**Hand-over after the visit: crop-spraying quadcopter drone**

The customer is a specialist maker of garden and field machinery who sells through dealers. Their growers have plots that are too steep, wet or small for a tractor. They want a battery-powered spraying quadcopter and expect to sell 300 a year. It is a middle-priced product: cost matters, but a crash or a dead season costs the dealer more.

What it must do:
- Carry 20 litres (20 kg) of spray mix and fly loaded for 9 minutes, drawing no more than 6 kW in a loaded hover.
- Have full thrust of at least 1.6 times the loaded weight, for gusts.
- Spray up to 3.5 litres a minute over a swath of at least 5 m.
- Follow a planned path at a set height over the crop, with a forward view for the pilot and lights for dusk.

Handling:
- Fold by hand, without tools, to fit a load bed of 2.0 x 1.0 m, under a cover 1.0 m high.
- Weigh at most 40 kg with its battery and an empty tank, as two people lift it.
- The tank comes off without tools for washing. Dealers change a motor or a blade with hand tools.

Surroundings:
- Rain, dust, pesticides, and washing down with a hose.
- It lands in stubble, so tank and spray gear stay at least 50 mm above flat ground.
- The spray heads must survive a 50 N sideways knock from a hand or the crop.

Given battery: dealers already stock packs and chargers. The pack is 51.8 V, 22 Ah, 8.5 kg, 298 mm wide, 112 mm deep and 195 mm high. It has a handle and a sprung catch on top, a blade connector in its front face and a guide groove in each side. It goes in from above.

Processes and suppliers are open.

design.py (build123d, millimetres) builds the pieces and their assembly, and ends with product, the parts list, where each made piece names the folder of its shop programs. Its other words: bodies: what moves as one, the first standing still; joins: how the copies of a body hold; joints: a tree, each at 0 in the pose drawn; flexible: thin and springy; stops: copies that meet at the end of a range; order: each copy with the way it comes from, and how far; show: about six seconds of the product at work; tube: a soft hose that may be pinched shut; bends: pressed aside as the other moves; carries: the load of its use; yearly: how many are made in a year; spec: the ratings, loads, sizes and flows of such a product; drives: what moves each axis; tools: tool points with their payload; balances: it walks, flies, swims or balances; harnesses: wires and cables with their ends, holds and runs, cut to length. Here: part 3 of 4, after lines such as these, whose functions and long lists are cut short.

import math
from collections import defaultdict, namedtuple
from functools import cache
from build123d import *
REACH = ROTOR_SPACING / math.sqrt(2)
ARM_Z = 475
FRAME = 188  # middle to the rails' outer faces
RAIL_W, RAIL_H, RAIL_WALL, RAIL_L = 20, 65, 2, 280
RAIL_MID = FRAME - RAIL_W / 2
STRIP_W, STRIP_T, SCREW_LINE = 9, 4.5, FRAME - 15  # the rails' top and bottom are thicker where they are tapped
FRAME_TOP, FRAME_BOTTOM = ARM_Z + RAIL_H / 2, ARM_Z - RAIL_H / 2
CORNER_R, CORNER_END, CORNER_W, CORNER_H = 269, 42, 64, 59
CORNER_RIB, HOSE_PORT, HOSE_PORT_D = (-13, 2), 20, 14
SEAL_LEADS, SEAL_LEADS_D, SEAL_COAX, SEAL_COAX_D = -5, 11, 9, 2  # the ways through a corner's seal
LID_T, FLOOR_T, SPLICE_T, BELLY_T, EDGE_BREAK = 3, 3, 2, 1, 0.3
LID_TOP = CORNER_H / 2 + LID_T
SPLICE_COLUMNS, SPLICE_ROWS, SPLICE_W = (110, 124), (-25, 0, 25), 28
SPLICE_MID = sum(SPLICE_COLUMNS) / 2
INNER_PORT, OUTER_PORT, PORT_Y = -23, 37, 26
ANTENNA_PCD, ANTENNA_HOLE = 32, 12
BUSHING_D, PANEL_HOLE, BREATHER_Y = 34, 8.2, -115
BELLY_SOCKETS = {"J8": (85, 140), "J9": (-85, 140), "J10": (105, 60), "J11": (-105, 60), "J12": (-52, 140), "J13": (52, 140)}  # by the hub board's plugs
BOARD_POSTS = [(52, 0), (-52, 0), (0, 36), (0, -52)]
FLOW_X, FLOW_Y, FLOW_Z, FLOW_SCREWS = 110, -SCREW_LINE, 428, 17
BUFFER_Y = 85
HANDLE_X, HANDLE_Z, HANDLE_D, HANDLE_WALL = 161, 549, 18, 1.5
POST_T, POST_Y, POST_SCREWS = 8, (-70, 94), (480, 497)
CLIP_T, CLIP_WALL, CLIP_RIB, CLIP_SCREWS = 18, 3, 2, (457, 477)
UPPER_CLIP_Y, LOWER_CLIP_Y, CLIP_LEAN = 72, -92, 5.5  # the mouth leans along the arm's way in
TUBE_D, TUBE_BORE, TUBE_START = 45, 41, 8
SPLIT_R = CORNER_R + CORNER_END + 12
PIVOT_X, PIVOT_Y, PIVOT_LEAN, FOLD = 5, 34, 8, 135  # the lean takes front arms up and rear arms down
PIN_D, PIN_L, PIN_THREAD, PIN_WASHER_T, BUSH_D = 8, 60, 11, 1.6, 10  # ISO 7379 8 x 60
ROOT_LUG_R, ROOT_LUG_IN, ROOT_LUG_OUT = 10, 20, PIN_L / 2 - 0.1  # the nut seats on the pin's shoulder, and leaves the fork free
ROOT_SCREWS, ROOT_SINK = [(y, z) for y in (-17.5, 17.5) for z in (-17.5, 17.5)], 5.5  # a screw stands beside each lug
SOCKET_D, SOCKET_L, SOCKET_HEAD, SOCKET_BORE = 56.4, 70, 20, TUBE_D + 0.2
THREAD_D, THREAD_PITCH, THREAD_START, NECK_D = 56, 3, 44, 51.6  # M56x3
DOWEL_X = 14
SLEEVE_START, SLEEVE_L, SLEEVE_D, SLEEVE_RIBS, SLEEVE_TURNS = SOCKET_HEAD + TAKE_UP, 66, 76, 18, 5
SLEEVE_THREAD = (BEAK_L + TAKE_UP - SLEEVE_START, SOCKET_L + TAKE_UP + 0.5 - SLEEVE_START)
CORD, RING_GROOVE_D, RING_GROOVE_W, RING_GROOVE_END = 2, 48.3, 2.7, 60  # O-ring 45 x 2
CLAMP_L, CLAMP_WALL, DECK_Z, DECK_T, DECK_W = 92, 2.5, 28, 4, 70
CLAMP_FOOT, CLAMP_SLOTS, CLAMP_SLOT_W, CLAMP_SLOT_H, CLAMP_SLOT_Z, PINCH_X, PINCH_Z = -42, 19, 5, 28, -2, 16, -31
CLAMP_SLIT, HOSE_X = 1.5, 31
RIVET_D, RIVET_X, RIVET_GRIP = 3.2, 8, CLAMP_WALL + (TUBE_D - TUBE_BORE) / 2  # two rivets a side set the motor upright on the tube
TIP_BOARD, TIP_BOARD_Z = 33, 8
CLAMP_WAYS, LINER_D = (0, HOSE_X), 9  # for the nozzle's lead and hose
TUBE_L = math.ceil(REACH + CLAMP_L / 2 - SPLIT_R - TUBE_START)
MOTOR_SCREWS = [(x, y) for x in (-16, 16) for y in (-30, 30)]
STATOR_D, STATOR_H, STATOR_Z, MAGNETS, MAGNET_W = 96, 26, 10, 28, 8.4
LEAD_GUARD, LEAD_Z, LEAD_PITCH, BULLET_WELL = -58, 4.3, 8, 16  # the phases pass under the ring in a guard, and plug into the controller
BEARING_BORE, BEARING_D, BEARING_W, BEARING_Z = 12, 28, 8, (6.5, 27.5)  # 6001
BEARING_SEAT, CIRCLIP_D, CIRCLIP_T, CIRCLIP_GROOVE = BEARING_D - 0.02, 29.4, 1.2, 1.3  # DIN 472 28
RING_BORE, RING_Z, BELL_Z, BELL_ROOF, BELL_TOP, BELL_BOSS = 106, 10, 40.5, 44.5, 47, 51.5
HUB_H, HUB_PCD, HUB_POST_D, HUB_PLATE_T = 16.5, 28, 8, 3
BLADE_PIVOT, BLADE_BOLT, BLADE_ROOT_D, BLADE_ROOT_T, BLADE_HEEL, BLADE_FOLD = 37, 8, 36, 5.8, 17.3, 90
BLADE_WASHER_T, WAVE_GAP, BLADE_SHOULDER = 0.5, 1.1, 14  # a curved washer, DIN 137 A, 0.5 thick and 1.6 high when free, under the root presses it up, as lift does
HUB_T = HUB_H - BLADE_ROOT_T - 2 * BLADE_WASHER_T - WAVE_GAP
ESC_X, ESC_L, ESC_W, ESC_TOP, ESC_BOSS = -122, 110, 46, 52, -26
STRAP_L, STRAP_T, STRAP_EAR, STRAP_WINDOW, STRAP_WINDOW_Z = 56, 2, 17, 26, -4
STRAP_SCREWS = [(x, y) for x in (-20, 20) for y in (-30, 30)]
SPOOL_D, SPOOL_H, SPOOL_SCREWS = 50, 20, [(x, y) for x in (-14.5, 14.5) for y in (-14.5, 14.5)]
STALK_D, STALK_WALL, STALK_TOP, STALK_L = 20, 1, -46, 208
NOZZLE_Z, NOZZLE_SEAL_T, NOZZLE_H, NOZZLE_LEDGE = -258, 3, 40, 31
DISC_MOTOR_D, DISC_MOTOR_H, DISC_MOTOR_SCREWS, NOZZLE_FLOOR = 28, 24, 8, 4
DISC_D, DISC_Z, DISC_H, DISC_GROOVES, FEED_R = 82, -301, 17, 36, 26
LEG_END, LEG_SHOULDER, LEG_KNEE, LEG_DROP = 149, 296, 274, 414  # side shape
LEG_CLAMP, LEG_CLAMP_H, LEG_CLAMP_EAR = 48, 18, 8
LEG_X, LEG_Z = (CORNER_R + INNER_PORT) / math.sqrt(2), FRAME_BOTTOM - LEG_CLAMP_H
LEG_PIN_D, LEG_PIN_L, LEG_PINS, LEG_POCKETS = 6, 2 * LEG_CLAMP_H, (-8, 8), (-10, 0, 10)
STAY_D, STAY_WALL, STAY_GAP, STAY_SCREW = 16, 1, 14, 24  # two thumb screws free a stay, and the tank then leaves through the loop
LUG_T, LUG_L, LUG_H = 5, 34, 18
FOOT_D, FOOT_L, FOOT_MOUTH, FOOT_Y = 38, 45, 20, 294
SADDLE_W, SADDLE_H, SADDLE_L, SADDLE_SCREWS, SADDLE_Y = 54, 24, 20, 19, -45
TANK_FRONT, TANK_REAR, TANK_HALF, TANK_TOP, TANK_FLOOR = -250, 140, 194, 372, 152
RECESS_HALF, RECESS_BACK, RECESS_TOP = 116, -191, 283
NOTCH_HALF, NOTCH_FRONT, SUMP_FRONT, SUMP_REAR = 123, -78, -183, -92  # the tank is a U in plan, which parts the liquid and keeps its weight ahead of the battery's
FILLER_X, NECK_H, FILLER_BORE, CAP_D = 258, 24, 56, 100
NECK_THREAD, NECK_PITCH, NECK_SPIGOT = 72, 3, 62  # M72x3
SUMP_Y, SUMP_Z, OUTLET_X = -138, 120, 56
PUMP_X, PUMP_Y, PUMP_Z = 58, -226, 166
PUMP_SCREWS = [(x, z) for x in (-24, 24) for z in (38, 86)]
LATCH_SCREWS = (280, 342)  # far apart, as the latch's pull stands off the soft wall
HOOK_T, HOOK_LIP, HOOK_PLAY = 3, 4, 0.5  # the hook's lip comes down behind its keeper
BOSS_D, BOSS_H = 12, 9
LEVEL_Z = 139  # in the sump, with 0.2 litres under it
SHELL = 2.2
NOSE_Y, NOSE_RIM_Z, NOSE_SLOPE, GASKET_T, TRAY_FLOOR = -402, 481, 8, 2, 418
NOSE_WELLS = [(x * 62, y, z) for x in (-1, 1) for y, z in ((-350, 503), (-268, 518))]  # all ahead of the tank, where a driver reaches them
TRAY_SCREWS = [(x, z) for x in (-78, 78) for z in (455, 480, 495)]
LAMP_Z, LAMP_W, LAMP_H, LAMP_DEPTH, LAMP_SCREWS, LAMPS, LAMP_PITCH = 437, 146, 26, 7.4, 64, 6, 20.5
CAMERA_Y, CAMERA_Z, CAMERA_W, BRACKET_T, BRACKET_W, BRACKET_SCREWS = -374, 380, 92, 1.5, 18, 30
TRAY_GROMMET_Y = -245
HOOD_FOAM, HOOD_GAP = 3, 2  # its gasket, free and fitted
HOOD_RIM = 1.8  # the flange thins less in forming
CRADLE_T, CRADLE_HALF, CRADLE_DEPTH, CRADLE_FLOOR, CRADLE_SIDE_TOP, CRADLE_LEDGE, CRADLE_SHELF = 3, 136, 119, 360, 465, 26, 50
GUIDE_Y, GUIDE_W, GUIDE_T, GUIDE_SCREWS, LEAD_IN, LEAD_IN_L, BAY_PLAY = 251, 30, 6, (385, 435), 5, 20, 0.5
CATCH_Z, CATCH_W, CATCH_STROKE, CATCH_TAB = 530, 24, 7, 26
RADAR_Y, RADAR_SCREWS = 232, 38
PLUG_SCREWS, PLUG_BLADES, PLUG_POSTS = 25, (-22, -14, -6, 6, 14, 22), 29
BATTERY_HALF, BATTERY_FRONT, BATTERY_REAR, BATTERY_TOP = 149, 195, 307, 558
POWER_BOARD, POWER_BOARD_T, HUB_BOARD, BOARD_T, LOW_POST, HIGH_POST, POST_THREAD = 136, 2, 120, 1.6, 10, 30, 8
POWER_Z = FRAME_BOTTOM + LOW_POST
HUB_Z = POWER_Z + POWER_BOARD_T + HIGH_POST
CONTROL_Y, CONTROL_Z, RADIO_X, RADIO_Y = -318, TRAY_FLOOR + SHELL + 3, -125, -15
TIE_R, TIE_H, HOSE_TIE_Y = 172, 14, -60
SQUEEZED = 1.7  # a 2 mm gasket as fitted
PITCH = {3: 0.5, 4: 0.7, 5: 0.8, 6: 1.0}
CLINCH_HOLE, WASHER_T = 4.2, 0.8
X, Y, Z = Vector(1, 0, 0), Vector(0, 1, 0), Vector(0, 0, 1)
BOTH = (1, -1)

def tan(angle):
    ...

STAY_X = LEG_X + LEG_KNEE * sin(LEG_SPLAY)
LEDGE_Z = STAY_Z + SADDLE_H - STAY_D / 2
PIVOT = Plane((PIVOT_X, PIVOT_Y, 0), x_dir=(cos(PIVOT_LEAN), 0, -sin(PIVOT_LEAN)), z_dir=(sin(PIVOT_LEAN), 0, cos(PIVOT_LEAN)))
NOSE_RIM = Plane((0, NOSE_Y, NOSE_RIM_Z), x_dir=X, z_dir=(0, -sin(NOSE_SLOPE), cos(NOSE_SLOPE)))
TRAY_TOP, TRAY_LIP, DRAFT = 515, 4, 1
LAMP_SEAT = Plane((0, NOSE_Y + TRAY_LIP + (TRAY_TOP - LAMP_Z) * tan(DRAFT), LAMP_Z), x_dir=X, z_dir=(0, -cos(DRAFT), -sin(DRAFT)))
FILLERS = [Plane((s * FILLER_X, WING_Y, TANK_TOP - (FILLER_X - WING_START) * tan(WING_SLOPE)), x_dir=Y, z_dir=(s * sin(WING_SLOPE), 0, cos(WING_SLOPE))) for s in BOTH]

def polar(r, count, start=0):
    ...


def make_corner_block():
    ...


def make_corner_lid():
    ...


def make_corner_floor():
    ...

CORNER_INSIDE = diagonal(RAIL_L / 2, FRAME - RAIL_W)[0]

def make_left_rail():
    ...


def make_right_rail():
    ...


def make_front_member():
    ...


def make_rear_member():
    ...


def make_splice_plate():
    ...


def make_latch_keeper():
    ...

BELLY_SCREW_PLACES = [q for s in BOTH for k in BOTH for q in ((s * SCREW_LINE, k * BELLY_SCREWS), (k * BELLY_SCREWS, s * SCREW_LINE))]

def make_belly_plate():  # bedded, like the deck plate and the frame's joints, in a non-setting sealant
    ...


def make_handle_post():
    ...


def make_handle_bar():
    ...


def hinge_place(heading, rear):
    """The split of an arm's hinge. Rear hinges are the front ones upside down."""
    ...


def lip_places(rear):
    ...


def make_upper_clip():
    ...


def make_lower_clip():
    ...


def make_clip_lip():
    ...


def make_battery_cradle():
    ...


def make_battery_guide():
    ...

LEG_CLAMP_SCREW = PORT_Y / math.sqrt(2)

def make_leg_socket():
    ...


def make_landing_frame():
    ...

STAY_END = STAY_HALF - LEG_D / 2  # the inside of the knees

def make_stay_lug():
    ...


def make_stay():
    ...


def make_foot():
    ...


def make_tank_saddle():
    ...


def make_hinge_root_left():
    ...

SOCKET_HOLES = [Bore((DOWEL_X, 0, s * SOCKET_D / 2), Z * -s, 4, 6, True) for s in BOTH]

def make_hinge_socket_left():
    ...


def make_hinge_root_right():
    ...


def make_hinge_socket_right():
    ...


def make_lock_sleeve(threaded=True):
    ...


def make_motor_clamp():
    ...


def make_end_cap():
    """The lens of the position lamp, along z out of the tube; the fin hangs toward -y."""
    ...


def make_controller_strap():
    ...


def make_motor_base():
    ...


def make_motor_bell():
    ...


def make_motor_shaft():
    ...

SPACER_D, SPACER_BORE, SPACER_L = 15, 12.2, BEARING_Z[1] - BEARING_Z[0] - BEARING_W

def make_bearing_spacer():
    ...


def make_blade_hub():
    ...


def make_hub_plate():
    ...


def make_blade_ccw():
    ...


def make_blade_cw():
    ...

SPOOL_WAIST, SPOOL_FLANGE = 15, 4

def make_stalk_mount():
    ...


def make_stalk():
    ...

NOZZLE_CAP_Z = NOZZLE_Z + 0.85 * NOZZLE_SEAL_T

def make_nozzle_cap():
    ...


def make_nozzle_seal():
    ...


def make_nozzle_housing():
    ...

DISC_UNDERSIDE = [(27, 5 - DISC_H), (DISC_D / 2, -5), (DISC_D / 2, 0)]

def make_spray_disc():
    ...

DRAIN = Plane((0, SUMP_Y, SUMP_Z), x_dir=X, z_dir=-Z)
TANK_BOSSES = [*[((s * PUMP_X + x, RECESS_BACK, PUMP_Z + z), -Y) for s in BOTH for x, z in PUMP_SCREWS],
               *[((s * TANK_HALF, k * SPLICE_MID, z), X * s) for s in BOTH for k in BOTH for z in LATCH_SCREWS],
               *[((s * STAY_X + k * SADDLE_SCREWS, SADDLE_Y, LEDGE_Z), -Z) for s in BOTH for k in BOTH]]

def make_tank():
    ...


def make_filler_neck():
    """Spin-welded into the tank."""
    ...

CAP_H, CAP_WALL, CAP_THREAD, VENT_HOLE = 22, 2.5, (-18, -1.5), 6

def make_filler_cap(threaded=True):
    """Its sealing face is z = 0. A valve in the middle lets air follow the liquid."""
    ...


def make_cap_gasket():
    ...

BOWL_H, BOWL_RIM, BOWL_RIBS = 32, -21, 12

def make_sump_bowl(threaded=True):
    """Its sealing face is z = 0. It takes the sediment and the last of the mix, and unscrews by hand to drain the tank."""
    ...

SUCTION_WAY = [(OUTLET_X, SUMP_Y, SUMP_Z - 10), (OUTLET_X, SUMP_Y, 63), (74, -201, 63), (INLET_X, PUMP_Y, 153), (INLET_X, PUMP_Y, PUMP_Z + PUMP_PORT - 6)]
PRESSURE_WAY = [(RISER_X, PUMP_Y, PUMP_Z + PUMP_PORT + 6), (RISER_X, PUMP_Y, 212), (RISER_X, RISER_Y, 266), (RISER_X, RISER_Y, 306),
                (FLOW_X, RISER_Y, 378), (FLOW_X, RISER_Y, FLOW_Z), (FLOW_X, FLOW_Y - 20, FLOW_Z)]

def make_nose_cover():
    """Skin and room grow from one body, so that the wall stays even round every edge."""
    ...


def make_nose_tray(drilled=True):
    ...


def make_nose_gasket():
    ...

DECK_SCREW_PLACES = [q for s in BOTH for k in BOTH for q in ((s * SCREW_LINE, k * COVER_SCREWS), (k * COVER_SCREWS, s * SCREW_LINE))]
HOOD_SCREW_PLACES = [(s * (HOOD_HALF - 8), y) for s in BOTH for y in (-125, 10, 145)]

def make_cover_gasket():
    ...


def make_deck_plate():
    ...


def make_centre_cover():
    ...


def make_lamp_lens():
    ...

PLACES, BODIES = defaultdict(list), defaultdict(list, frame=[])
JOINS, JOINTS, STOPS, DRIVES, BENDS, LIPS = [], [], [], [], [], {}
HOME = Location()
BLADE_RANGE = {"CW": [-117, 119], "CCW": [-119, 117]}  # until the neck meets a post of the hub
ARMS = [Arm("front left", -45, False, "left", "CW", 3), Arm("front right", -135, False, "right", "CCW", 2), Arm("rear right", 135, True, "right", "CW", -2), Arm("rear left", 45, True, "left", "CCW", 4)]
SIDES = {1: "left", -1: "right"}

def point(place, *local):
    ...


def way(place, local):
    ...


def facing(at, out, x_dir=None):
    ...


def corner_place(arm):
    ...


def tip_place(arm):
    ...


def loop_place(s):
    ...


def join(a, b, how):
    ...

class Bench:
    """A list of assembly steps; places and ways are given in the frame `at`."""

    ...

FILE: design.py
def fit_frame(line):
    line.put("Front member", Pos(0, -RAIL_MID, ARM_Z) * Rot(0, 0, 180))
    for arm, side in zip(ARMS[:2], (X, -X)):
        line.put("Corner block", corner_place(arm), side, 45)
    for s, side in SIDES.items():
        line.put(f"Side rail {side}", Pos(s * RAIL_MID, 0, ARM_Z) * Rot(0, 0, -90 * s), Y, 45)
    rear = Bench()
    rear.put("Rear member", Pos(0, RAIL_MID, ARM_Z))
    for arm, side in zip(ARMS[2:], (-X, X)):
        rear.put("Corner block", corner_place(arm), side, 45)
    line.group("rear frame", rear, Y, 45)

    bay = Bench()
    cradle = bay.put("Battery cradle", Pos(0, FRAME, CRADLE_FLOOR))
    for nut in bay.several("Clinch nut", [(s * RADAR_SCREWS, RADAR_Y, CRADLE_FLOOR + CRADLE_T) for s in BOTH], Z):
        join(nut, cradle, "press")
    for s in BOTH:
        bay.put("Battery guide", facing((s * (CRADLE_HALF - CRADLE_T - GUIDE_T), GUIDE_Y, CRADLE_FLOOR), X * s, Y * s), X * -s)
        for piece, seat in (("Washer M4", 0), ("Screw M4x8, nylon patch", WASHER_T)):
            bay.several(piece, [(s * (CRADLE_HALF + seat), GUIDE_Y, z) for z in GUIDE_SCREWS], X * s)
    bay.put("Terrain radar", Pos(0, RADAR_Y, CRADLE_FLOOR), -Z)
    bay.several("Screw M3x8, nylon patch", [(s * RADAR_SCREWS, RADAR_Y, CRADLE_FLOOR - 3) for s in BOTH], -Z)
    line.group("battery bay", bay, Y)
    splice = [(k * u, ARM_Z + z) for k in BOTH for u in SPLICE_COLUMNS for z in SPLICE_ROWS]
    for s in BOTH:
        line.put("Splice plate", facing((s * SPLICE_MID, -FRAME, ARM_Z), -Y, X), -Y)
        for k in BOTH:
            line.put("Latch keeper", facing((s * FRAME, k * SPLICE_MID, ARM_Z), X * s, Y * s), X * s)
    for s in BOTH:
        line.several("Screw M4x12, nylon patch", [(u, s * (FRAME + (CRADLE_T if s > 0 else SPLICE_T)), z) for u, z in splice], Y * s)
        line.several("Screw M4x12, nylon patch", [(s * (FRAME + SPLICE_T), u, z) for u, z in splice], X * s)
        join(line.put("Cable bushing", facing((0, s * (FRAME - RAIL_W), ARM_Z), Y * -s), Y * -s), "Rear member-1" if s > 0 else "Front member-1", "snap")
    line.put("Battery socket", Pos(0, FRAME + CRADLE_T, ARM_Z), Y)
    line.several("Screw M4x12, nylon patch", [(s * PLUG_SCREWS, FRAME - RAIL_WALL, ARM_Z) for s in BOTH], -Y, 35)

    for arm in ARMS:
        corner = line.on(corner_place(arm))
        floor = corner.put("Corner floor", Pos(0, 0, -RAIL_H / 2), -Z)
        if arm.rear:
            join(corner.put("Hose grommet", Pos(HOSE_PORT, 0, -RAIL_H / 2), Z, 70), floor, "snap")
        corner.several("Screw M4x12, nylon patch", [(OUTER_PORT, s * PORT_Y, -RAIL_H / 2) for s in BOTH], -Z)
        corner.put("Corner lid", Pos(0, 0, CORNER_H / 2))
        corner.several("Screw M4x12, nylon patch", [(a, s * PORT_Y, LID_TOP) for a in (OUTER_PORT, INNER_PORT) for s in BOTH], Z)
        corner.put("Radio antenna" if arm.rear else "RTK antenna", Pos(0, 0, LID_TOP))
        corner.several("Screw M3x6, nylon patch", [(x, y, LID_TOP + 3) for x, y in polar(ANTENNA_PCD / 2, 3)], Z)

    deck = Bench()
    plate = deck.put("Deck plate", Pos(0, 0, FRAME_TOP))
    for nut in deck.several("Clinch nut", [(x, y, FRAME_TOP) for x, y in HOOD_SCREW_PLACES], -Z):
        join(nut, plate, "press")
    line.group("deck", deck, Z, 70)
    line.several("Screw M3x6, nylon patch", [(x, y, FRAME_TOP + BELLY_T) for x, y in DECK_SCREW_PLACES], Z)

    for s, side in SIDES.items():
        for rear, (level, y) in enumerate((("Upper", UPPER_CLIP_Y), ("Lower", LOWER_CLIP_Y))):
            holder = Bench(facing((s * FRAME, y, ARM_Z), Y * -s, X * s))
            clip = holder.put(f"{level} clip {side}")
            LIPS[clip] = holder.several("Clip lip", [(u, v, -CLIP_T / 2) for u, v in lip_places(rear)], Z)
            for lip in LIPS[clip]:
                join(lip, clip, "glue")
            line.group(f"{level.lower()} {side} clip", holder, X, 30)
            for piece, seat in (("Washer M4", 0.2), ("Lock nut M4", 0.2 + WASHER_T)):
                line.step([line.copy(piece, facing((s * (FRAME + CLIP_WALL + seat), y, z), X * s, Y)) for z in CLIP_SCREWS], Y if rear else -Y, 14)
            line.several("Screw M4x12, nylon patch", [(s * (FRAME - RAIL_WALL), y, z) for z in CLIP_SCREWS], X * -s, 35)
        handle = Bench()
        bar = handle.put("Handle bar", facing((s * HANDLE_X, POST_Y[0] - POST_T / 2, HANDLE_Z), Y))
        for y, out in zip(POST_Y, (-Y, Y)):
            join(handle.put("Handle post", facing((s * HANDLE_X, y + s * POST_T / 2, HANDLE_Z), Y * -s, X * s), out), bar, "weld")
        for y, out in zip(POST_Y, (-Y, Y)):
            join(handle.put("Handle plug", facing(Vector(s * HANDLE_X, y, HANDLE_Z) + out * POST_T / 2, out), out), bar, "press")
        line.group(f"{side} handle", handle, Z, 60)
        line.several("Screw M4x12, nylon patch", [(s * (FRAME - RAIL_WALL), y, z) for y in POST_Y for z in POST_SCREWS], X * -s, 35)


def fit_nose(line):
    nose = Bench()
    tray = nose.put("Nose tray")
    lamp = nose.on(LAMP_SEAT.location)
    lamp.put("Lamp board")
    lamp.put("Lamp gasket")
    lamp.put("Lamp lens", Pos(0, 0, BOARD_T))
    lamp.several("Sealing washer", [(x, y, BOARD_T + LAMP_DEPTH) for x, y in polar(LAMP_SCREWS, 2)], Z)
    lamp.several("Screw M3x16", [(x, y, BOARD_T + LAMP_DEPTH + 0.5) for x, y in polar(LAMP_SCREWS, 2)], Z)
    lamp.several("Lock nut M3", [(x, y, -SHELL) for x, y in polar(LAMP_SCREWS, 2)], -Z, 8)
    nose.put("Camera bracket", Pos(0, CAMERA_Y, TRAY_FLOOR), -Z)
    nose.several("Screw M3x8, nylon patch", [(s * BRACKET_SCREWS, CAMERA_Y, TRAY_FLOOR - BRACKET_T) for s in BOTH], -Z)
    nose.several("Lock nut M3", [(s * BRACKET_SCREWS, CAMERA_Y, TRAY_FLOOR + SHELL) for s in BOTH], Z, 8)
    nose.put("Camera", Pos(0, CAMERA_Y, CAMERA_Z), -Y)
    for s in BOTH:
        nose.several("Screw M3x6, nylon patch", [(s * (CAMERA_W / 2 + BRACKET_T), CAMERA_Y, CAMERA_Z)], X * s)
    join(nose.put("Tray grommet", Pos(0, TRAY_GROMMET_Y, TRAY_FLOOR), -Z), tray, "snap")
    cushion = nose.put("Damping pad", Pos(0, CONTROL_Y, TRAY_FLOOR + SHELL), Z, 110)
    join(cushion, tray, "glue")  # self-adhesive on both faces
    join(nose.put("Flight controller", Pos(0, CONTROL_Y, CONTROL_Z), Z, 110), cushion, "glue")
    line.group("nose", nose, -Y)
    line.several("Screw M4x12, nylon patch", [(x, RAIL_WALL - FRAME, z) for x, z in TRAY_SCREWS], Y, 35)
    for piece, seat in (("Washer M4", SHELL), ("Lock nut M4", SHELL + WASHER_T)):
        line.several(piece, [(x, -FRAME - seat - (TRAY_TOP - z + 2) * tan(DRAFT), z) for x, z in TRAY_SCREWS], -Y, 10)


def fit_belly(line):
    under = FRAME_BOTTOM - BELLY_T
    belly = Bench()
    plate = belly.put("Belly plate", Pos(0, 0, under))
    belly.several("Panel socket", [(x, y, FRAME_BOTTOM) for x, y in BELLY_SOCKETS.values()], Z)
    belly.put("Breather", Pos(0, BREATHER_Y, FRAME_BOTTOM))
    belly.several("Panel nut, thread lock", [(x, y, under) for x, y in (*BELLY_SOCKETS.values(), (0, BREATHER_Y))], -Z)
    for arm in ARMS:
        join(belly.put("Tie mount", Rot(0, 0, arm.heading) * Pos(TIE_R, 0, FRAME_BOTTOM)), plate, "glue")
    for s in BOTH:
        join(belly.put("Tie mount", facing((s * FLOW_X, HOSE_TIE_Y, under), -Z, Y), -Z), plate, "glue")
    belly.several("Low standoff", [(x, y, FRAME_BOTTOM) for x, y in BOARD_POSTS], Z)
    belly.several("Screw M3x8, nylon patch", [(x, y, under) for x, y in BOARD_POSTS], -Z)
    belly.put("Power board", Pos(0, 0, POWER_Z))
    belly.several("High standoff", [(x, y, POWER_Z + POWER_BOARD_T) for x, y in BOARD_POSTS], Z)
    join(belly.put("Radio link", Pos(RADIO_X, RADIO_Y, FRAME_BOTTOM)), plate, "glue")  # mounting tape
    line.group("belly", belly, -Z, 60)
    line.several("Screw M3x6, nylon patch", [(x, y, under) for x, y in BELLY_SCREW_PLACES], -Z)
    line.step([line.copy("Tank buffer", Pos(s * SCREW_LINE, k * BUFFER_Y, under)) for s in BOTH for k in BOTH], -Z, 30)
    for s in BOTH:
        line.put("Flow meter", Pos(s * FLOW_X, FLOW_Y, FLOW_Z), -Z)
        line.several("Screw M3x8, nylon patch", [(s * FLOW_X + k * FLOW_SCREWS, FLOW_Y, under - 3) for k in BOTH], -Z)


def fit_hinge(line, arm):
    body, at = f"{arm.name} arm", hinge_place(arm.heading, arm.rear)
    hand = 1 if arm.hand == "left" else -1
    hinge, pin = line.on(at), line.on(at * Pos(0, (hand - 1) * PIVOT_Y, 0) * PIVOT.location)
    root = hinge.put(f"Hinge root {arm.hand}", side=X)
    hinge.several("Root screw, thread lock", [(-ROOT_SINK, y, z) for y, z in ROOT_SCREWS], X, 50)
    for s in BOTH:
        join(pin.put("Hinge bush", facing((0, 0, s * ROOT_LUG_IN), Z * s), Z * -s, 12), root, "press")
    boom = Bench(at, body)
    tube = boom.on(hinge_place(arm.heading, False)).put("Arm tube", Pos(TUBE_START, 0, 0))
    socket = boom.put(f"Hinge socket {arm.hand}", side=-X, travel=SOCKET_L)
    join(tube, socket, "glue")
    for s in BOTH:
        boom.several("Tube screw, thread lock", [(DOWEL_X, 0, s * 28)], Z * s)
    swing = {"at": point(pin.at, 0, 0, 0), "axis": way(pin.at, Z * hand)}
    line.group(body, boom, PIVOT.x_dir, 45)
    line.steps[-1]["turn"] = swing | {"angle": 60}
    pin.put("Hinge pin", Pos(0, 0, ROOT_LUG_OUT), Z, 80)
    pin.several("Washer M6", [(0, 0, ROOT_LUG_OUT - PIN_L)], -Z, 15)
    pin.several("Lock nut M6", [(0, 0, ROOT_LUG_OUT - PIN_L - PIN_WASHER_T)], -Z, 15)
    nut = Bench(at * facing((SLEEVE_START, 0, 0), X, Y), f"{arm.name} sleeve")
    sleeve = nut.put("Lock sleeve")
    ring = nut.flexed("Sleeve O-ring", Pos(0, 0, RING_GROOVE_END - RING_GROOVE_W / 2), "opened")  # folded, and let go in its groove
    line.group(nut.body, nut, Z, TUBE_L)
    clip = f"{'Lower' if arm.rear else 'Upper'} clip {arm.hand}-1"
    first = {f"{arm.name} rotor": -arm.phase, f"{arm.name} lock": 360 * SLEEVE_TURNS, f"{arm.name} blade 1": 5 - BLADE_FOLD, f"{arm.name} blade 2": BLADE_FOLD - 5}
    JOINTS.append({"name": f"{arm.name} fold", "type": "hinge", "on": "frame", "moves": body, **swing,
                   "range": [0, FOLD], "after": first, "holds_by": [sleeve, root]})
    JOINTS.append({"name": f"{arm.name} lock", "type": "screw", "on": body, "moves": f"{arm.name} sleeve", "at": point(at, 0, 0, 0), "axis": way(at, X),
                   "pitch": THREAD_PITCH, "range": [0, 360 * math.ceil((SOCKET_L - SLEEVE_START - SLEEVE_THREAD[0]) / THREAD_PITCH)], "comes_out": True, "holds_by": [ring, tube]})
    STOPS.extend([{"joint": f"{arm.name} fold", "at": 0, "between": [socket, root]}, {"joint": f"{arm.name} fold", "at": FOLD, "between": [tube, clip]}])
    BENDS.extend([lip, tube] for lip in LIPS[clip])
    return tube

def fit_drive(line, arm, tube):
    body, rotor = f"{arm.name} arm", f"{arm.name} rotor"
    tip = line.on(tip_place(arm), body)
    tip.put("Motor controller", Pos(ESC_X, 0, 0))
    strap = tip.put("Controller strap", Pos(ESC_X, 0, 0), -Z, 45)
    tip.several("Screw M3x10, nylon patch", [(ESC_X + x, y, STRAP_EAR - 3) for x, y in STRAP_SCREWS], -Z)
    join(strap, tube, "clamp")
    clamp = tip.put("Motor clamp", side=X, travel=CLAMP_L + 5)
    join(clamp, tube, "clamp")
    for s in BOTH:
        for rivet in tip.several("Clamp rivet", [(k * RIVET_X, s * (TUBE_D / 2 + CLAMP_WALL), 0) for k in BOTH], Y * s):
            join(rivet, clamp, "crimp")
    tip.several("Pinch screw", [(s * PINCH_X, 5.5, PINCH_Z) for s in BOTH], Y, 35)
    tip.step([tip.copy("Lock nut M4", facing((s * PINCH_X, -5.5, PINCH_Z), -Y, X)) for s in BOTH], -Y, 25)
    for x in CLAMP_WAYS * arm.rear:
        join(tip.put("Cable liner", Pos(x, 0, CLAMP_FOOT), -Z), clamp, "press")

    deck = tip.at * Pos(0, 0, DECK_Z)
    motor = Bench(deck, body)
    base = motor.put("Motor base")
    rings = []
    for z in reversed(BEARING_Z):
        outer, inner = motor.step([motor.copy("Bearing outer ring", Pos(0, 0, z)), motor.copy("Bearing inner ring", Pos(0, 0, z), rotor)], -Z, 40)
        join(outer, base, "press" if z == BEARING_Z[1] else "glue")
        rings.append(inner)
        if z == BEARING_Z[1]:
            motor.put("Bearing spacer", Pos(0, 0, z - SPACER_L), -Z, 35, rotor)
    join(motor.put("Circlip", Pos(0, 0, BEARING_Z[0] - CIRCLIP_T), -Z, 10), base, "snap")
    stator = motor.put("Stator", Pos(0, 0, STATOR_Z), Z, 40)
    join(stator, base, "glue")
    bell = Bench(deck * Rot(0, 0, 90 + arm.phase), rotor)
    top = bell.put("Motor bell")
    shaft, magnets = bell.put("Motor shaft", travel=45), bell.put("Magnet ring", side=-Z)
    join(shaft, top, "press")
    join(magnets, top, "press")
    motor.group(f"{arm.name} bell", bell, Z, 45)
    for ring in rings:
        join(ring, shaft, "glue")  # retaining compound
    motor.put("Shaft washer", Pos(0, 0, BEARING_Z[0] - 1.2), -Z, 10, rotor)
    motor.several("Shaft screw, thread lock", [(0, 0, BEARING_Z[0] - 1.2)], -Z, 20, rotor)
    line.group(f"{arm.name} motor", motor, path=[[15 * v for v in way(deck, X)], [0, 0, 40]])  # its last move plugs the phases in
    tip.several("Motor screw, thread lock", [(x, y, DECK_Z - DECK_T) for x, y in MOTOR_SCREWS], -Z)
    lamp = Bench(tip.at * facing((SPLIT_R + TUBE_START + TUBE_L - REACH, 0, 0), X, Y), body)
    lens = lamp.put("End cap")
    join(lamp.put("Tip lamp board", Pos(0, 0, TIP_BOARD_Z - BOARD_T), -Z), lens, "glue")
    line.group(f"{arm.name} tip lamp", lamp, Z, 30)
    join(lens, tube, "glue")
    JOINTS.append({"name": rotor, "type": "hinge", "on": body, "moves": rotor, "at": point(deck, 0, 0, 0), "axis": [0, 0, 1]})
    # 96 x 26 stator, 100 rpm/V, 0.0955 N m/A. With this propeller: 127 N at 1950 rpm and 6.1 N m in a loaded hover; 230 N at 2620 rpm and 11 N m
    DRIVES.append({"joint": rotor, "by": [stator, magnets], "rated": 7.8, "peak": 11, "speed": 2620 * 6})

    head = Bench(bell.at * Pos(0, 0, BELL_BOSS), rotor)
    head.put("Blade hub")
    pivots = polar(BLADE_PIVOT, 2)
    head.several("Wave washer", [(x, y, HUB_T) for x, y in pivots], Z)
    washers = head.several("Blade washer", [(x, y, HUB_T + WAVE_GAP) for x, y in pivots], Z)
    for k, washer in enumerate(washers):
        name, seat = f"{arm.name} blade {k + 1}", Rot(0, 0, 180 * k) * Pos(BLADE_PIVOT, 0, (HUB_T + WAVE_GAP + HUB_H) / 2)
        vane = Bench(head.at * seat, name)
        blade = vane.put(f"Blade {arm.spin}")
        join(vane.put("Blade bush"), blade, "press")
        head.group(name, vane, Z, 30)
        JOINTS.append({"name": name, "type": "hinge", "on": rotor, "moves": name, "at": point(head.at * seat, 0, 0, 0), "axis": [0, 0, 1],
                       "range": BLADE_RANGE[arm.spin], "holds_by": [washer, blade]})
    head.several("Blade washer", [(x, y, HUB_H - BLADE_WASHER_T) for x, y in pivots], Z)
    head.put("Hub plate", Pos(0, 0, HUB_H))
    head.several("Blade bolt, thread lock", [(x, y, HUB_H + HUB_PLATE_T) for x, y in pivots], Z)
    line.group(f"{arm.name} propeller", head)
    line.on(head.at, rotor).several("Hub screw, thread lock", [(x, y, HUB_H + HUB_PLATE_T) for x, y in polar(HUB_PCD / 2, 4)], Z, 35)


def fit_nozzle(line, arm):
    body, disc = f"{arm.name} arm", f"{arm.hand} spray disc"
    mast, nozzle = Bench(tip_place(arm), body), Bench(tip_place(arm), body)
    cap = mast.put("Nozzle cap", Pos(0, 0, NOZZLE_CAP_Z))
    stalk = mast.put("Nozzle stalk", Pos(0, 0, STALK_TOP - STALK_L))
    join(stalk, cap, "glue")
    join(stalk, mast.put("Stalk mount", Pos(0, 0, CLAMP_FOOT)), "glue")
    line.group(f"{arm.hand} stalk", mast, -Z)
    for x, y in SPOOL_SCREWS:
        line.on(mast.at, body).several("Screw M3x8, nylon patch", [(x, y, CLAMP_FOOT - SPOOL_FLANGE)], -Z, 45)
    floor = NOZZLE_Z - NOZZLE_H
    nozzle.put("Nozzle housing", Pos(0, 0, NOZZLE_Z))
    seat = Pos(0, 0, floor + NOZZLE_FLOOR)
    motor = nozzle.step([nozzle.copy("Disc motor", seat), nozzle.copy("Disc motor shaft", seat, disc)], Z, 70)
    nozzle.several("Screw M3x8, nylon patch", [(0, s * DISC_MOTOR_SCREWS, floor) for s in BOTH], -Z)
    nozzle.put("Check valve", Pos(FEED_R, 0, NOZZLE_Z - NOZZLE_LEDGE), Z, 45)
    nozzle.put("Spray disc", Pos(0, 0, DISC_Z), -Z, body=disc)
    for piece, seat in (("Washer M4", 0), ("Lock nut M4", WASHER_T)):
        nozzle.several(piece, [(0, 0, DISC_Z + DISC_UNDERSIDE[0][1] - seat)], -Z, 15, disc)
    nozzle.put("Nozzle seal", Pos(0, 0, NOZZLE_Z))
    line.group(f"{arm.hand} nozzle", nozzle, -Z)
    JOINTS.append({"name": disc, "type": "hinge", "on": body, "moves": disc, "at": point(nozzle.at, 0, 0, DISC_Z), "axis": [0, 0, 1]})
    DRIVES.append({"joint": disc, "by": motor, "rated": 0.05, "peak": 0.08, "speed": 12000 * 6})  # its 60 W turn the disc at 8500 rpm under 2 L/min


def fit_hose(bench, kind, s, corners, *tails):
    """Pushed over each tail, with an ear clip behind the barb."""
    hose = bench.flexed(f"{kind} hose {SIDES[s]}", HOME)
    corners = [Vector(s * x, y, z) for x, y, z in corners]
    for tail, (a, b) in zip(tails, (corners[:2], corners[:-3:-1])):
        join(hose, tail, "press")
        join(bench.flexed(f"{kind} hose clip", facing(a, b - a, Y if abs((b - a).Z) else Z)), hose, "clamp")
    return hose


def fit_tank(line):
    wet = Bench()
    tank = wet.put("Tank")
    necks = [wet.on(filler.location).put("Filler neck") for filler in (*FILLERS, DRAIN)]
    for neck in necks:
        join(neck, tank, "weld")
    for at, out in TANK_BOSSES:
        join(wet.put("Tank boss", facing(at, out), out, 14), tank, "weld")

    def push_in(piece, at, inward):
        port = wet.on(facing(at, inward))
        seal, fitting = port.put("Tank seal", side=-Z), port.put(piece, side=-Z, travel=40)
        join(seal, tank, "snap")
        join(fitting, seal, "snap")
        return fitting

    push_in("Level sensor", (0, SUMP_REAR, LEVEL_Z), -Y)
    drain = Bench(DRAIN.offset(NECK_H).location, "sump bowl")
    bowl = drain.put("Sump bowl", Pos(0, 0, SQUEEZED))
    gasket = drain.put("Sump gasket", side=-Z)
    join(gasket, bowl, "press")
    wet.group(drain.body, drain)
    JOINTS.append({"name": drain.body, "type": "screw", "on": "frame", "moves": drain.body, "at": point(drain.at, 0, 0, 0), "axis": [0, 0, -1],
                   "pitch": NECK_PITCH, "range": [0, 360 * -BOWL_RIM / NECK_PITCH], "comes_out": True, "holds_by": [gasket, necks[-1]]})
    pumps = []
    for (s, side), filler, neck in zip(SIDES.items(), FILLERS, necks):
        lid = Bench(filler.offset(NECK_H).location, f"{side} filler cap")
        join(wet.on(lid.at).put("Filler strainer", travel=45), neck, "rests")
        cap = lid.put("Filler cap", Pos(0, 0, SQUEEZED))
        gasket = lid.put("Cap gasket", side=-Z)
        join(gasket, cap, "press")
        join(lid.put("Vent valve", Pos(0, 0, SQUEEZED)), cap, "snap")
        wet.group(lid.body, lid)
        JOINTS.append({"name": lid.body, "type": "screw", "on": "frame", "moves": lid.body, "at": point(lid.at, 0, 0, 0), "axis": way(lid.at, Z),
                       "pitch": NECK_PITCH, "range": [0, 360 * -CAP_THREAD[0] / NECK_PITCH], "comes_out": True, "holds_by": [gasket, neck]})
        seat = Pos(s * PUMP_X, PUMP_Y, PUMP_Z)
        pump, rotor = wet.step([wet.copy(f"Pump {side}", seat), wet.copy("Pump rotor", seat, f"{side} pump")], -Y, 60)
        wet.several("Screw M4x8, nylon patch", [(s * PUMP_X + x, RECESS_BACK - BOSS_H - 3, PUMP_Z + z) for x, z in PUMP_SCREWS], -Y, 60)
        outlet = push_in("Tank outlet", (s * OUTLET_X, SUMP_Y, SUMP_Z), Z)
        fit_hose(wet, "Suction", s, SUCTION_WAY, outlet, pump)
        pumps.append(pump)
        wet.put("Tank saddle", Pos(s * STAY_X, SADDLE_Y, LEDGE_Z), -Z)
        wet.several("Screw M4x20, nylon patch", [(s * STAY_X + k * SADDLE_SCREWS, SADDLE_Y, LEDGE_Z - SADDLE_H) for k in BOTH], -Z, 35)
        JOINTS.append({"name": f"{side} pump", "type": "hinge", "on": "frame", "moves": f"{side} pump", "at": point(seat, 0, 0, 50), "axis": [0, 0, 1]})
        DRIVES.append({"joint": f"{side} pump", "by": [pump, rotor], "rated": 0.15, "peak": 0.3, "speed": 3500 * 6})
    line.group("tank", wet, path=[[0, 0, -16], [620, 0, 0]])
    for n, (s, side) in enumerate(SIDES.items()):
        for k in BOTH:
            latch = line.copy("Tank latch", Pos(s * (TANK_HALF + BOSS_H), k * SPLICE_MID, 0) * Rot(0, 0, 90 - 90 * s))
            line.steps.append({"put": [latch], "path": [[0, 0, HOOK_LIP + 1], [s * 12, 0, 0]]})
            line.several("Screw M4x8, nylon patch", [(s * (TANK_HALF + BOSS_H + 2), k * SPLICE_MID, z) for z in LATCH_SCREWS], X * s)
        join(fit_hose(line, "Pressure", s, PRESSURE_WAY, pumps[n]), f"Flow meter-{n + 1}", "press")  # its push-in collet lets go by hand
        loop = line.on(loop_place(s))
        line.steps.append({"put": [loop.copy("Stay", Pos(0, 0, -LEG_KNEE) * Rot(0, 0, 90))], "path": [[22 * v for v in way(loop.at, -Z)], [s * 60, 0, 0]]})
        loop.several("Stay screw, nylon patch", [(STAY_D / 2, k * (STAY_END - STAY_SCREW), -LEG_KNEE) for k in BOTH], X)


def fit_landing_gear(line):
    for s, side in SIDES.items():
        loop = Bench(loop_place(s))
        hoop = loop.put("Landing frame")
        for k in BOTH:
            join(loop.put("Stay lug", facing((-LUG_T / 2, k * STAY_END, -LEG_KNEE), X, Y * k), Y * -k), hoop, "weld")
            join(loop.put("Foot", Pos(0, k * FOOT_Y, -LEG_DROP), -Z), hoop, "glue")
            top = loop.on(Pos(s * LEG_X, k * LEG_X, LEG_Z))
            socket = top.put("Leg socket", Rot(0, 0, 90 + 90 * s), Y * -k, 55)
            join(socket, hoop, "clamp")
            for pin in top.several("Leg pin", [(0, y, -LEG_PIN_L / 2) for y in LEG_PINS], Z, 40):
                join(pin, socket, "press")
        line.group(f"{side} landing gear", loop, path=[[0, 0, -40]])
        for k in BOTH:
            for d in (LEG_CLAMP_SCREW, -LEG_CLAMP_SCREW):
                line.several("Leg screw, thread lock", [(s * (LEG_X + d), k * (LEG_X - d), LEG_Z - LEG_CLAMP_EAR)], -Z, 41)


def close_up(line):
    line.put("Hub board", Pos(0, 0, HUB_Z), Z, 90)
    line.several("Screw M3x8, nylon patch", [(x, y, HUB_Z + BOARD_T) for x, y in BOARD_POSTS], Z)
    for n, arm in enumerate(ARMS, 1):
        join(line.flexed("Corner seal", corner_place(arm) * facing((CORNER_INSIDE, 0, 0), X, Z), "opened"), f"Corner block-{n}", "snap")
    deck = line.on(Pos(0, 0, FRAME_TOP + BELLY_T))
    join(deck.put("Cover gasket", travel=60), "Deck plate-1", "glue")
    deck.several("Cover spacer", [(x, y, 0) for x, y in HOOD_SCREW_PLACES], Z, 12)
    deck.put("Centre cover", Pos(0, 0, HOOD_GAP), Z, 60)
    deck.several("Screw M3x8, nylon patch", [(x, y, HOOD_GAP + HOOD_RIM) for x, y in HOOD_SCREW_PLACES], Z, 12)
    join(line.put("Nose gasket", NOSE_RIM.offset(-SQUEEZED).location), "Nose tray-1", "glue")
    line.put("Nose cover", travel=60)
    line.several("Cover screw", [(x, y, z - SHELL) for x, y, z in NOSE_WELLS], -Z, 115)
    seat = Pos(0, GUIDE_Y, CRADLE_FLOOR + CRADLE_T)
    battery = line.copy("Battery", seat, "battery")
    catch = line.copy("Battery catch", Pos(0, BATTERY_FRONT, CATCH_Z), "battery catch")
    line.step([battery, catch], Z, 220, aside={catch: [0, CATCH_STROKE, 0]})
    JOINTS.append({"name": "battery", "type": "slide", "on": "frame", "moves": "battery", "at": point(seat, 0, 0, 0), "axis": [0, 0, 1], "range": [0, math.ceil(FRAME_TOP - CRADLE_FLOOR)],
                   "comes_out": True, "after": {"battery catch": CATCH_STROKE}, "holds_by": [catch, "Battery cradle-1"]})
    JOINTS.append({"name": "battery catch", "type": "slide", "on": "battery", "moves": "battery catch", "at": [0, BATTERY_FRONT, CATCH_Z], "axis": [0, 1, 0], "range": [0, CATCH_STROKE], "holds_by": [battery, catch]})
    STOPS.append({"joint": "battery", "at": 0, "between": [battery, "Battery cradle-1"]})


line = Bench()
fit_frame(line)
fit_nose(line)
fit_belly(line)
for each in ARMS:
    fit_drive(line, each, fit_hinge(line, each))
    if each.rear:
        fit_nozzle(line, each)
fit_landing_gear(line)
fit_tank(line)
close_up(line)


# ---------------------------------------------------------------- wiring
# Rails
#   VBAT       51.8 V, 120 A in hover: battery (own switch, fuse and protection), socket, power board, four motor controllers at 29 A (33 A at 46 V)
#   VAUX       51.8 V, 2.6 A, fused at 6.3 A: power board to hub board; each pump has a 2 A fuse there
#   +12V       0.3 A from the hub board: lamp bar (switched by Q1) and terrain radar
#   +12V_LINK  0.35 A from the hub board: radio link, and through it the camera
#   +5V_A, _B  0.4 A between them: the flight controller's two inputs, each from a converter and fuse of its own; either carries it alone
#   +5V        0.05 A from +12V, behind a resettable fuse: flow meters and level switch
# Loads and inputs
#   rotor motors  motor controllers, by the phase leads (64 A in hover); commanded by PWM1 to PWM4 in the arm harnesses; no brakes or encoders
#   disc motors   second output of the rear controllers, by the nozzle leads; commanded by AUX3 and AUX4
#   pumps         own controllers, by the pump leads; commanded by PUMP1 and PUMP2
#   tip lamps     5 V lamp outputs of the motor controllers: red in front and green behind, flashing when armed
#   flow meters, level switch, radar, battery gauge (CAN), antennas: to the flight controller and radio link
#   stop          disarm command from the remote, or the flight controller's own when the aircraft leans, turns or sinks against its commands for 0.5 s; a controller cuts out when its signal ends

HUB_PLUGS = {  # plugs of one series and pin count have one pin-out
    "J1": ("VH", 48, -22, "GND VAUX"),
    "J2": ("PH", 0, -41, "LAMP PWM2 PWM3 AUX3 PUMP2 PUMP1 AUX4 PWM4 PWM1 FLOW1 FLOW2 LEVEL"),
    "J3": ("PH", 0, -28, "+5V_A GND +5V_B GND UPLINK DOWNLINK CANH CANL VSENSE"),
    "J4": ("XH", 46, -50, "PWM1 GND -"), "J5": ("XH", -46, -50, "PWM2 GND -"), "J6": ("XH", -46, 51, "PWM3 GND AUX3"), "J7": ("XH", 46, 51, "PWM4 GND AUX4"),
    "J8": ("XH", 26, 51, "VPUMP1 GND - PUMP1"), "J9": ("XH", -26, 51, "VPUMP2 GND - PUMP2"),
    "J10": ("PH", 50, 26, "+5V GND FLOW1"), "J11": ("PH", -50, 26, "+5V GND FLOW2"),
    "J12": ("PH", -8, 51, "+5V GND LEVEL"), "J13": ("PH", 7, 51, "+12V GND CANH CANL"),
    "J14": ("XH", -24, -50, "+12V RETURN"), "J15": ("PH", -48, -22, "+12V_LINK GND - UPLINK DOWNLINK"), "J16": ("XA", 35, 36, "CANH GND CANL"),
}
BATTERY_TERMINALS, TERMINAL_Y = [(8.5, "VBAT"), (22, "VBAT"), (-8.5, "GND"), (-22, "GND")], 60
AMPS = {"VAUX": 2.6, "VPUMP1": 1.2, "VPUMP2": 1.2, "+12V": 0.2, "RETURN": 0.2, "+12V_LINK": 0.35, "+5V_A": 0.4, "+5V_B": 0.4, "+5V": 0.02}
HARNESSES = []


def hub(ref):
    return {"board": "Hub board-1", "ref": ref, "keyed": "by label, and by a lead that reaches only its own socket"}


def end(copy, by, at, out, place=HOME, row=None, **more):
    return {"on": copy, "by": by, "at": point(place, *at), "out": way(place, out), **({"row": way(place, row)} if row else {}), **more}


def hub_wires(ref, near, far, size, first=1):
    """One wire for each used pin of a hub plug."""
    used = [(pin, net) for pin, net in enumerate(HUB_PLUGS[ref][3].split(), 1) if net != "-"]
    most = max(AMPS.get(net, 0.02) for _, net in used)
    colour = lambda net: "black" if net in ("GND", "RETURN") else "red" if net in AMPS else "white"
    return [[net, f"{near}.{pin}", f"{far}.{k}", f"{size} silicone {colour(net)}", most if net == "GND" else AMPS.get(net, 0.02)] for k, (pin, net) in enumerate(used, first)]


# A unit's own lead is threaded as the unit is fitted, and only plugged in after the hub board
def harness(name, ends, runs, after="Hub board-1", cover=None, **words):
    HARNESSES.append({"name": name, "after": after, "ends": ends, "runs": [{"via": runs[0], "cover": cover} if cover else runs[0], *runs[1:]], **words})


def taped(copy, at, along):
    return {"by": "tape", "on": copy, "at": list(at), "along": list(along)}


def wire_arm(n, arm):
    name, tip, controller = arm.name.capitalize(), tip_place(arm), f"Motor controller-{n}"
    radial, boss = Rot(0, 0, arm.heading), ESC_X + ESC_BOSS
    out = lambda r, t, z: point(radial, r, t, z)
    s = 1 if arm.hand == "left" else -1
    sealed = lambda z: {"by": f"Corner seal-{n}", "after": f"Corner seal-{n}", "at": point(corner_place(arm), CORNER_INSIDE + 1.6, 0, z), "along": way(radial, X)}
    harness(f"{name} arm", {"power": {"board": "Power board-1", "ref": f"J{n}", "keyed": "each faces its own arm"}, "signal": hub(f"J{n + 3}"),
                            "esc": end(controller, "lead", (boss - 7, 0, 9), -X, tip, Y, pitch=3)},
            [["seal", 600, out(250, 0, ARM_Z), out(SPLIT_R, 0, ARM_Z + 2), "esc"], ["tie", 51, "seal"], ["power", 77, "tie"], ["signal", 140, out(95, 0, 515), "tie"]], cover="braid",
            holds={"tie": {"tie": f"Tie mount-{n}", "at": out(TIE_R, 0, FRAME_BOTTOM + TIE_H + 5.4), "along": way(radial, X)}, "seal": sealed(SEAL_LEADS)},
            wires=[["GND", "power.1", "esc.1", "AWG10 silicone black", 33], ["VBAT", "power.2", "esc.2", "AWG10 silicone red", 33], *hub_wires(f"J{n + 3}", "signal", "esc", "AWG24", 3)])
    phases = lambda size, amps: [[f"{phase}{n}", f"esc.{k}", f"motor.{k}", f"{size} silicone black", amps] for k, phase in enumerate("UVW", 1)]
    harness(f"{name} phases", {"esc": end(controller, "bullet", (ESC_X + ESC_L / 2 - BULLET_WELL, 0, DECK_Z + LEAD_Z), X, tip, Y, pitch=LEAD_PITCH, amps=120, mm2=10),  # 6 mm bullets
                               "motor": end(f"Stator-{n}", "lead", (LEAD_GUARD, 0, DECK_Z + LEAD_Z), -X, tip, Y, pitch=LEAD_PITCH)},
            [["esc", 11, "motor"]], f"@{arm.name} motor", "bonded", wires=phases("AWG8", 64))
    harness(f"{name} tip lamp", {"esc": end(controller, "lead", (boss + 7, 0, 15), X, tip, Y, pitch=1.3), "lamp": {"board": f"Tip lamp board-{n}", "ref": "J1", "out": way(tip, -X)}},
            [["esc", 255, point(tip, -80, 12, 8), point(tip, 0, 14, 0), "lamp"]], f"Motor clamp-{n}",
            wires=[[net, f"esc.{k}", f"lamp.{k}", f"AWG26 silicone {colour}", 0.12] for k, (net, colour) in enumerate((("+5V_TIP", "red"), ("RED", "white"), ("GREEN", "green")), 1)])
    aerial = {"aerial": end(f"{'Radio' if arm.rear else 'RTK'} antenna-{(n - 1) % 2 + 1}", "lead", (0, 0, LID_TOP), -Z, corner_place(arm))}
    if arm.rear:
        aerial["unit"] = end("Radio link-1", "SMA", (RADIO_X + 12 * s, RADIO_Y + 22, FRAME_BOTTOM + 22), Z)
        inward = [355, [60, 110, 520], [-70, 60, 525]] if s > 0 else [170, [-145, 70, 498]]
    else:
        aerial["unit"] = end("Flight controller-1", "SMA", (22 * s, CONTROL_Y + 51, CONTROL_Z + 12), Y)
        inward = [285, [70 * s, -125, 480], [9 * s, -160, 470], [9 * s, -195, 470]]
    harness(f"{name} antenna", aerial, [["aerial", 65, "seal", *inward, "unit"]], holds={"seal": sealed(SEAL_COAX)},
            cables=[{"kind": "coax RG178", "d": 1.8, "from": "aerial", "to": "unit"}])
    if not arm.rear:
        return
    k = n - 2
    harness(f"{name} nozzle lead", {"esc": end(controller, "lead", (boss + 7, 0, 6), X, tip, Y, pitch=2), "motor": end(f"Disc motor-{k}", "solder", (0, 0, NOZZLE_Z - NOZZLE_H + NOZZLE_FLOOR + DISC_MOTOR_H), Z, tip, Y, pitch=2)},
            [["esc", 445, point(tip, -25, 0, -10), point(tip, 0, 0, -30), point(tip, 0, 0, -60), "motor"]], f"@{arm.hand} stalk",
            wires=[["DISC_" + net, *rest] for net, *rest in phases("AWG24", 1.2)])
    harness(f"{name} hose", {"meter": end(f"Flow meter-{1 if s > 0 else 2}", "fitting", (s * FLOW_X, FLOW_Y + 24, FLOW_Z), Y), "valve": end(f"Check valve-{k}", "fitting", (FEED_R, 0, NOZZLE_Z - NOZZLE_LEDGE + 16), Z, tip)},
            [["meter", 92, "belly", 1205, [s * 135, 60, 415], [s * 165, 135, 396], out(275, 0, 398), out(CORNER_R + HOSE_PORT, 0, FRAME_BOTTOM), out(CORNER_R + 30, 0, ARM_Z - 12), out(SPLIT_R, 0, ARM_Z - 9), point(tip, boss, 0, -10),
              point(tip, -15, 0, 15), point(tip, 20, 0, 9), point(tip, HOSE_X, 0, -15), point(tip, HOSE_X, 0, -62), "upper", 77, "lower", 78, "valve"]],
            holds={hold: {"tie": f"Nozzle stalk-{k}", "at": list(Vector(point(tip, 0, 0, z)) + (3 * s, 12.9, 0)), "along": [0, 0, -1]} for hold, z in (("upper", -125), ("lower", -200))}
            | {"belly": {"tie": f"Tie mount-{5 if s > 0 else 6}", "at": [s * FLOW_X, HOSE_TIE_Y, FRAME_BOTTOM - BELLY_T - TIE_H - 3.2], "along": [0, 1, 0]}},
            cables=[{"kind": "black PU hose 6x4", "d": 6, "from": "meter", "to": "valve"}])


# M8 plugs to IEC 61076-2-104: three and four poles are rated for the pack's voltage, five poles for 30 V
def through_belly(name, ref, plug, size, inside, unit, outside, **holds):
    """A lead from the hub board to a sealed socket in the belly plate, and the unit's own lead that plugs into it."""
    socket, at = f"Panel socket-{list(BELLY_SOCKETS).index(ref) + 1}", Pos(*BELLY_SOCKETS[ref], FRAME_BOTTOM)
    wires = hub_wires(ref, "hub", "socket", size)
    harness(f"{name} tail", {"hub": hub(ref), "socket": end(socket, "lead", (0, 0, 8), Z, at, X, pitch=1.8)}, [["hub", *inside, "socket"]], cover="twisted", wires=wires)
    harness(f"{name} lead", {"socket": end(socket, plug, (0, 0, -9), -Z, at, X, keyed="by its number of pins, and by label"), "unit": unit}, [["socket", *outside, "unit"]], cover="sleeve",
            holds=holds, wires=[[net, pin, pin.replace("socket", "unit"), *rest] for net, _, pin, *rest in wires])


def wire_body():
    terminal_top = POWER_Z + POWER_BOARD_T + 7
    for k, (x, net) in enumerate(BATTERY_TERMINALS):
        mouth = (math.copysign(5, x), FRAME + CRADLE_T, ARM_Z + (5 if k % 2 else -5))
        harness(f"Battery lead {k + 1}", {"socket": end("Battery socket-1", "lead", mouth, -Y), "ring": {"board": "Power board-1", "ref": f"J{k + 5}", "by": "ring M5", "out": [0, 1, 0]}},
                [["socket", 125, [mouth[0], 160, mouth[2]], [x, 100, terminal_top + 5], "ring"]], "@belly", wires=[[net, "socket.1", "ring.1", f"AWG6 silicone {'red' if x > 0 else 'black'}", 67]])
    harness("Hub feed", {"power": {"board": "Power board-1", "ref": "J9"}, "hub": hub("J1")}, [["power", 130, [105, -14, 485], [75, -20, 520], "hub"]], wires=hub_wires("J1", "hub", "power", "AWG18"))
    for name, ref, y, x, z, length in (("Control signals", "J2", 37, 4, 5, 300), ("Control supply", "J3", 23, -4, 5, 311)):
        socket = end("Flight controller-1", f"JST PH {len(HUB_PLUGS[ref][3].split())}", (0, CONTROL_Y + y, CONTROL_Z + 24), Z, row=X)
        harness(name, {"hub": hub(ref), "unit": socket}, [["hub", length, [3 * x, -75, 520], [x, -160, ARM_Z + z], [x, -195, ARM_Z + z], [2 * x, -255, 485], "unit"]], cover="braid",
                wires=hub_wires(ref, "hub", "unit", "AWG26"))
    harness("Lamp lead", {"hub": hub("J14"), "lamp": {"board": "Lamp board-1", "ref": "J1", "out": list(-LAMP_SEAT.z_dir)}},
            [["hub", 390, [-24, -85, 510], [-10, -160, ARM_Z + 1], [-10, -195, ARM_Z + 1], [-22, -320, 462], [0, -375, 445], "lamp"]], wires=hub_wires("J14", "hub", "lamp", "AWG24"))
    harness("Radio lead", {"hub": hub("J15"), "unit": end("Radio link-1", "JST GH 4", (RADIO_X + 8, RADIO_Y - 18, FRAME_BOTTOM + 16), Z, row=X)}, [["hub", 120, [-80, -28, 515], "unit"]], wires=hub_wires("J15", "hub", "unit", "AWG26"))
    harness("Camera lead", {"camera": end("Camera-1", "lead", (0, CAMERA_Y + 12, CAMERA_Z + 6), Y), "unit": end("Radio link-1", "JST GH 6", (RADIO_X, RADIO_Y - 30, FRAME_BOTTOM + 8), -Y, row=X)},
            [["camera", 140, [0, -275, 390], "grommet", 315, [0, -225, 458], [0, -195, ARM_Z - 9], [0, -160, ARM_Z - 9], [-60, -115, 480], [-120, -85, 455], "unit"]],
            holds={"grommet": {"by": "Tray grommet-1", "at": [0, TRAY_GROMMET_Y, TRAY_FLOOR + SHELL / 2], "along": [0, 0, 1]}},
            cables=[{"kind": "camera cable", "d": 3.5, "from": "camera", "to": "unit", "amps": 0.2}])
    harness("Battery data", {"hub": hub("J16"), "unit": end("Battery socket-1", "lead", (0, FRAME + CRADLE_T, ARM_Z + 11.5), -Y, row=X, pitch=1.3)},
            [["hub", 200, [32, 75, 528], [0, 150, ARM_Z + 13], "unit"]], cover="twisted", wires=hub_wires("J16", "hub", "unit", "AWG26"))
    through_belly("Radar", "J13", "M8 5", "AWG26", [150, [25, 85, 515]], end("Terrain radar-1", "lead", (0, RADAR_Y - 27.4, CRADLE_FLOOR - 9), -Y, row=X, pitch=1.3), [120, [40, 150, 365]])
    wall = lambda x, z: taped("Tank-1", (x, NOTCH_FRONT + 2.4, z), -Z)
    through_belly("Level", "J12", "M8 3", "AWG26", [150, [-25, 85, 515]], end("Level sensor-1", "lead", (0, SUMP_REAR + 10, LEVEL_Z), Y, row=X, pitch=1.3),
                  [165, [-70, 125, 360], "side", 195, [-60, -62, 325], "high", 92, "low", 90, [-10, -57, 150]],
                  side=taped("Tank-1", (2.4 - NOTCH_HALF, 40, 350), -Y), high=wall(-30, 280), low=wall(-30, 190))
    for k, (s, side) in enumerate(SIDES.items()):
        through_belly(f"{side.capitalize()} flow", f"J{10 + k}", "M8 3", "AWG26", [120, [s * 80, 40, 512]], end(f"Flow meter-{k + 1}", "lead", (s * FLOW_X, FLOW_Y + 13, FLOW_Z + 10), Y, row=X, pitch=1.3),
                      [125, [s * 98, 40, 385], [s * 92, 15, 425], "tape", 150], tape=taped("Belly plate-1", (s * 90, -20, FRAME_BOTTOM - BELLY_T - 2), -Y))
        through_belly(f"{side.capitalize()} pump", f"J{8 + k}", "M8 4", "AWG22", [165, [s * 55, 90, 518]], end(f"Pump {side}-1", "lead", (s * (PUMP_X + 23), PUMP_Y + 12, PUMP_Z + 6), X * s, row=Z, pitch=1.8),
                      [155, [s * 95, 125, 345], "side", 170, [s * 114, -57, 305], "high", 82, "low", 135, [s * 112, -72, 135], "under", 120, [s * 112, -205, 146]],
                      side=taped("Tank-1", (s * (NOTCH_HALF - 2.4), 50, 320), -Y), high=wall(s * 100, 260), low=wall(s * 100, 180), under=taped("Tank-1", (s * 138, -140, TANK_FLOOR - 2.4), -Y))


for number, each in enumerate(ARMS, 1):
    wire_arm(number, each)
wire_body()


def copies(name, piece):
    return [place * piece for place in PLACES[name]]


def thread(male, d, pitch, start, end, place=HOME):
    return {"male": male, "d": d, "pitch": pitch, "from": point(place, 0, 0, start), "to": point(place, 0, 0, end)}


def threads(bores):
    return [thread(False, b.d, PITCH[b.d], 0, b.depth, facing(b.at, b.along)) for b in bores if b.tapped]


def spun(turns):
    """Rotors, pumps and discs after the rotors have made so many turns."""
    rotors = {f"{arm.name} rotor": 360 * turns * (1 if arm.spin == "CCW" else -1) - arm.phase for arm in ARMS}
    return rotors | {f"{side} {unit}": 360 * turns * rate for side in SIDES.values() for unit, rate in (("pump", 1), ("spray disc", 2))}


def every(joint, value, arms=ARMS):
    return {f"{arm.name} {joint}": value for arm in arms}


HINGE_THREADS = threads(SOCKET_HOLES) + [thread(True, THREAD_D, THREAD_PITCH, SOCKET_L, THREAD_START, facing((0, 0, 0), X))]

if __name__ == "__main__":
    assembly = Compound(children=[
        *copies("Corner block", make_corner_block()),  # Corner block
        *copies("Corner lid", make_corner_lid()),  # Corner lid
        *copies("Corner floor", make_corner_floor()),  # Corner floor
        *copies("Side rail left", make_left_rail()),  # Side rail left
        *copies("Side rail right", make_right_rail()),  # Side rail right
        *copies("Front member", make_front_member()),  # Front member
        *copies("Rear member", make_rear_member()),  # Rear member
        *copies("Splice plate", make_splice_plate()),  # Splice plate
        *copies("Latch keeper", make_latch_keeper()),  # Latch keeper
        *copies("Belly plate", make_belly_plate()),  # Belly plate
        *copies("Deck plate", make_deck_plate()),  # Deck plate
        *copies("Handle post", make_handle_post()),  # Handle post
        *copies("Handle bar", make_handle_bar()),  # Handle bar
        *copies("Upper clip left", make_upper_clip()),  # Upper clip left
        *copies("Upper clip right", make_upper_clip()),  # Upper clip right
        *copies("Lower clip left", make_lower_clip()),  # Lower clip left
        *copies("Lower clip right", make_lower_clip()),  # Lower clip right
        *copies("Clip lip", make_clip_lip()),  # Clip lip
        *copies("Battery cradle", make_battery_cradle()),  # Battery cradle
        *copies("Battery guide", make_battery_guide()),  # Battery guide
        *copies("Leg socket", make_leg_socket()),  # Leg socket
        *copies("Landing frame", make_landing_frame()),  # Landing frame
        *copies("Stay", make_stay()),  # Stay
        *copies("Stay lug", make_stay_lug()),  # Stay lug
        *copies("Foot", make_foot()),  # Foot
        *copies("Tank saddle", make_tank_saddle()),  # Tank saddle
        *copies("Hinge root left", make_hinge_root_left()),  # Hinge root left
        *copies("Hinge root right", make_hinge_root_right()),  # Hinge root right
        *copies("Hinge socket left", make_hinge_socket_left()),  # Hinge socket left
        *copies("Hinge socket right", make_hinge_socket_right()),  # Hinge socket right
        *copies("Lock sleeve", make_lock_sleeve()),  # Lock sleeve
        *copies("Motor clamp", make_motor_clamp()),  # Motor clamp
        *copies("End cap", make_end_cap()),  # End cap
        *copies("Controller strap", make_controller_strap()),  # Controller strap
        *copies("Motor base", make_motor_base()),  # Motor base
        *copies("Motor bell", make_motor_bell()),  # Motor bell
        *copies("Motor shaft", make_motor_shaft()),  # Motor shaft
        *copies("Bearing spacer", make_bearing_spacer()),  # Bearing spacer
        *copies("Blade hub", make_blade_hub()),  # Blade hub
        *copies("Hub plate", make_hub_plate()),  # Hub plate
        *copies("Blade CW", make_blade_cw()),  # Blade CW
        *copies("Blade CCW", make_blade_ccw()),  # Blade CCW
        *copies("Stalk mount", make_stalk_mount()),  # Stalk mount
        *copies("Nozzle stalk", make_stalk()),  # Nozzle stalk
        *copies("Nozzle cap", make_nozzle_cap()),  # Nozzle cap
        *copies("Nozzle seal", make_nozzle_seal()),  # Nozzle seal
        *copies("Nozzle housing", make_nozzle_housing()),  # Nozzle housing
        *copies("Spray disc", make_spray_disc()),  # Spray disc
        *copies("Tank", make_tank()),  # Tank
        *copies("Filler neck", make_filler_neck()),  # Filler neck
        *copies("Filler cap", make_filler_cap()),  # Filler cap

        *copies("Cap gasket", make_cap_gasket()),  # Cap gasket
        *copies("Sump bowl", make_sump_bowl()),  # Sump bowl
        *copies("Sump gasket", make_cap_gasket()),  # Sump gasket
        *copies("Nose tray", make_nose_tray()),  # Nose tray
        *copies("Nose cover", make_nose_cover()),  # Nose cover
        *copies("Nose gasket", make_nose_gasket()),  # Nose gasket
        *copies("Centre cover", make_centre_cover()),  # Centre cover
        *copies("Cover gasket", make_cover_gasket()),  # Cover gasket
        *copies("Lamp lens", make_lamp_lens()),  # Lamp lens
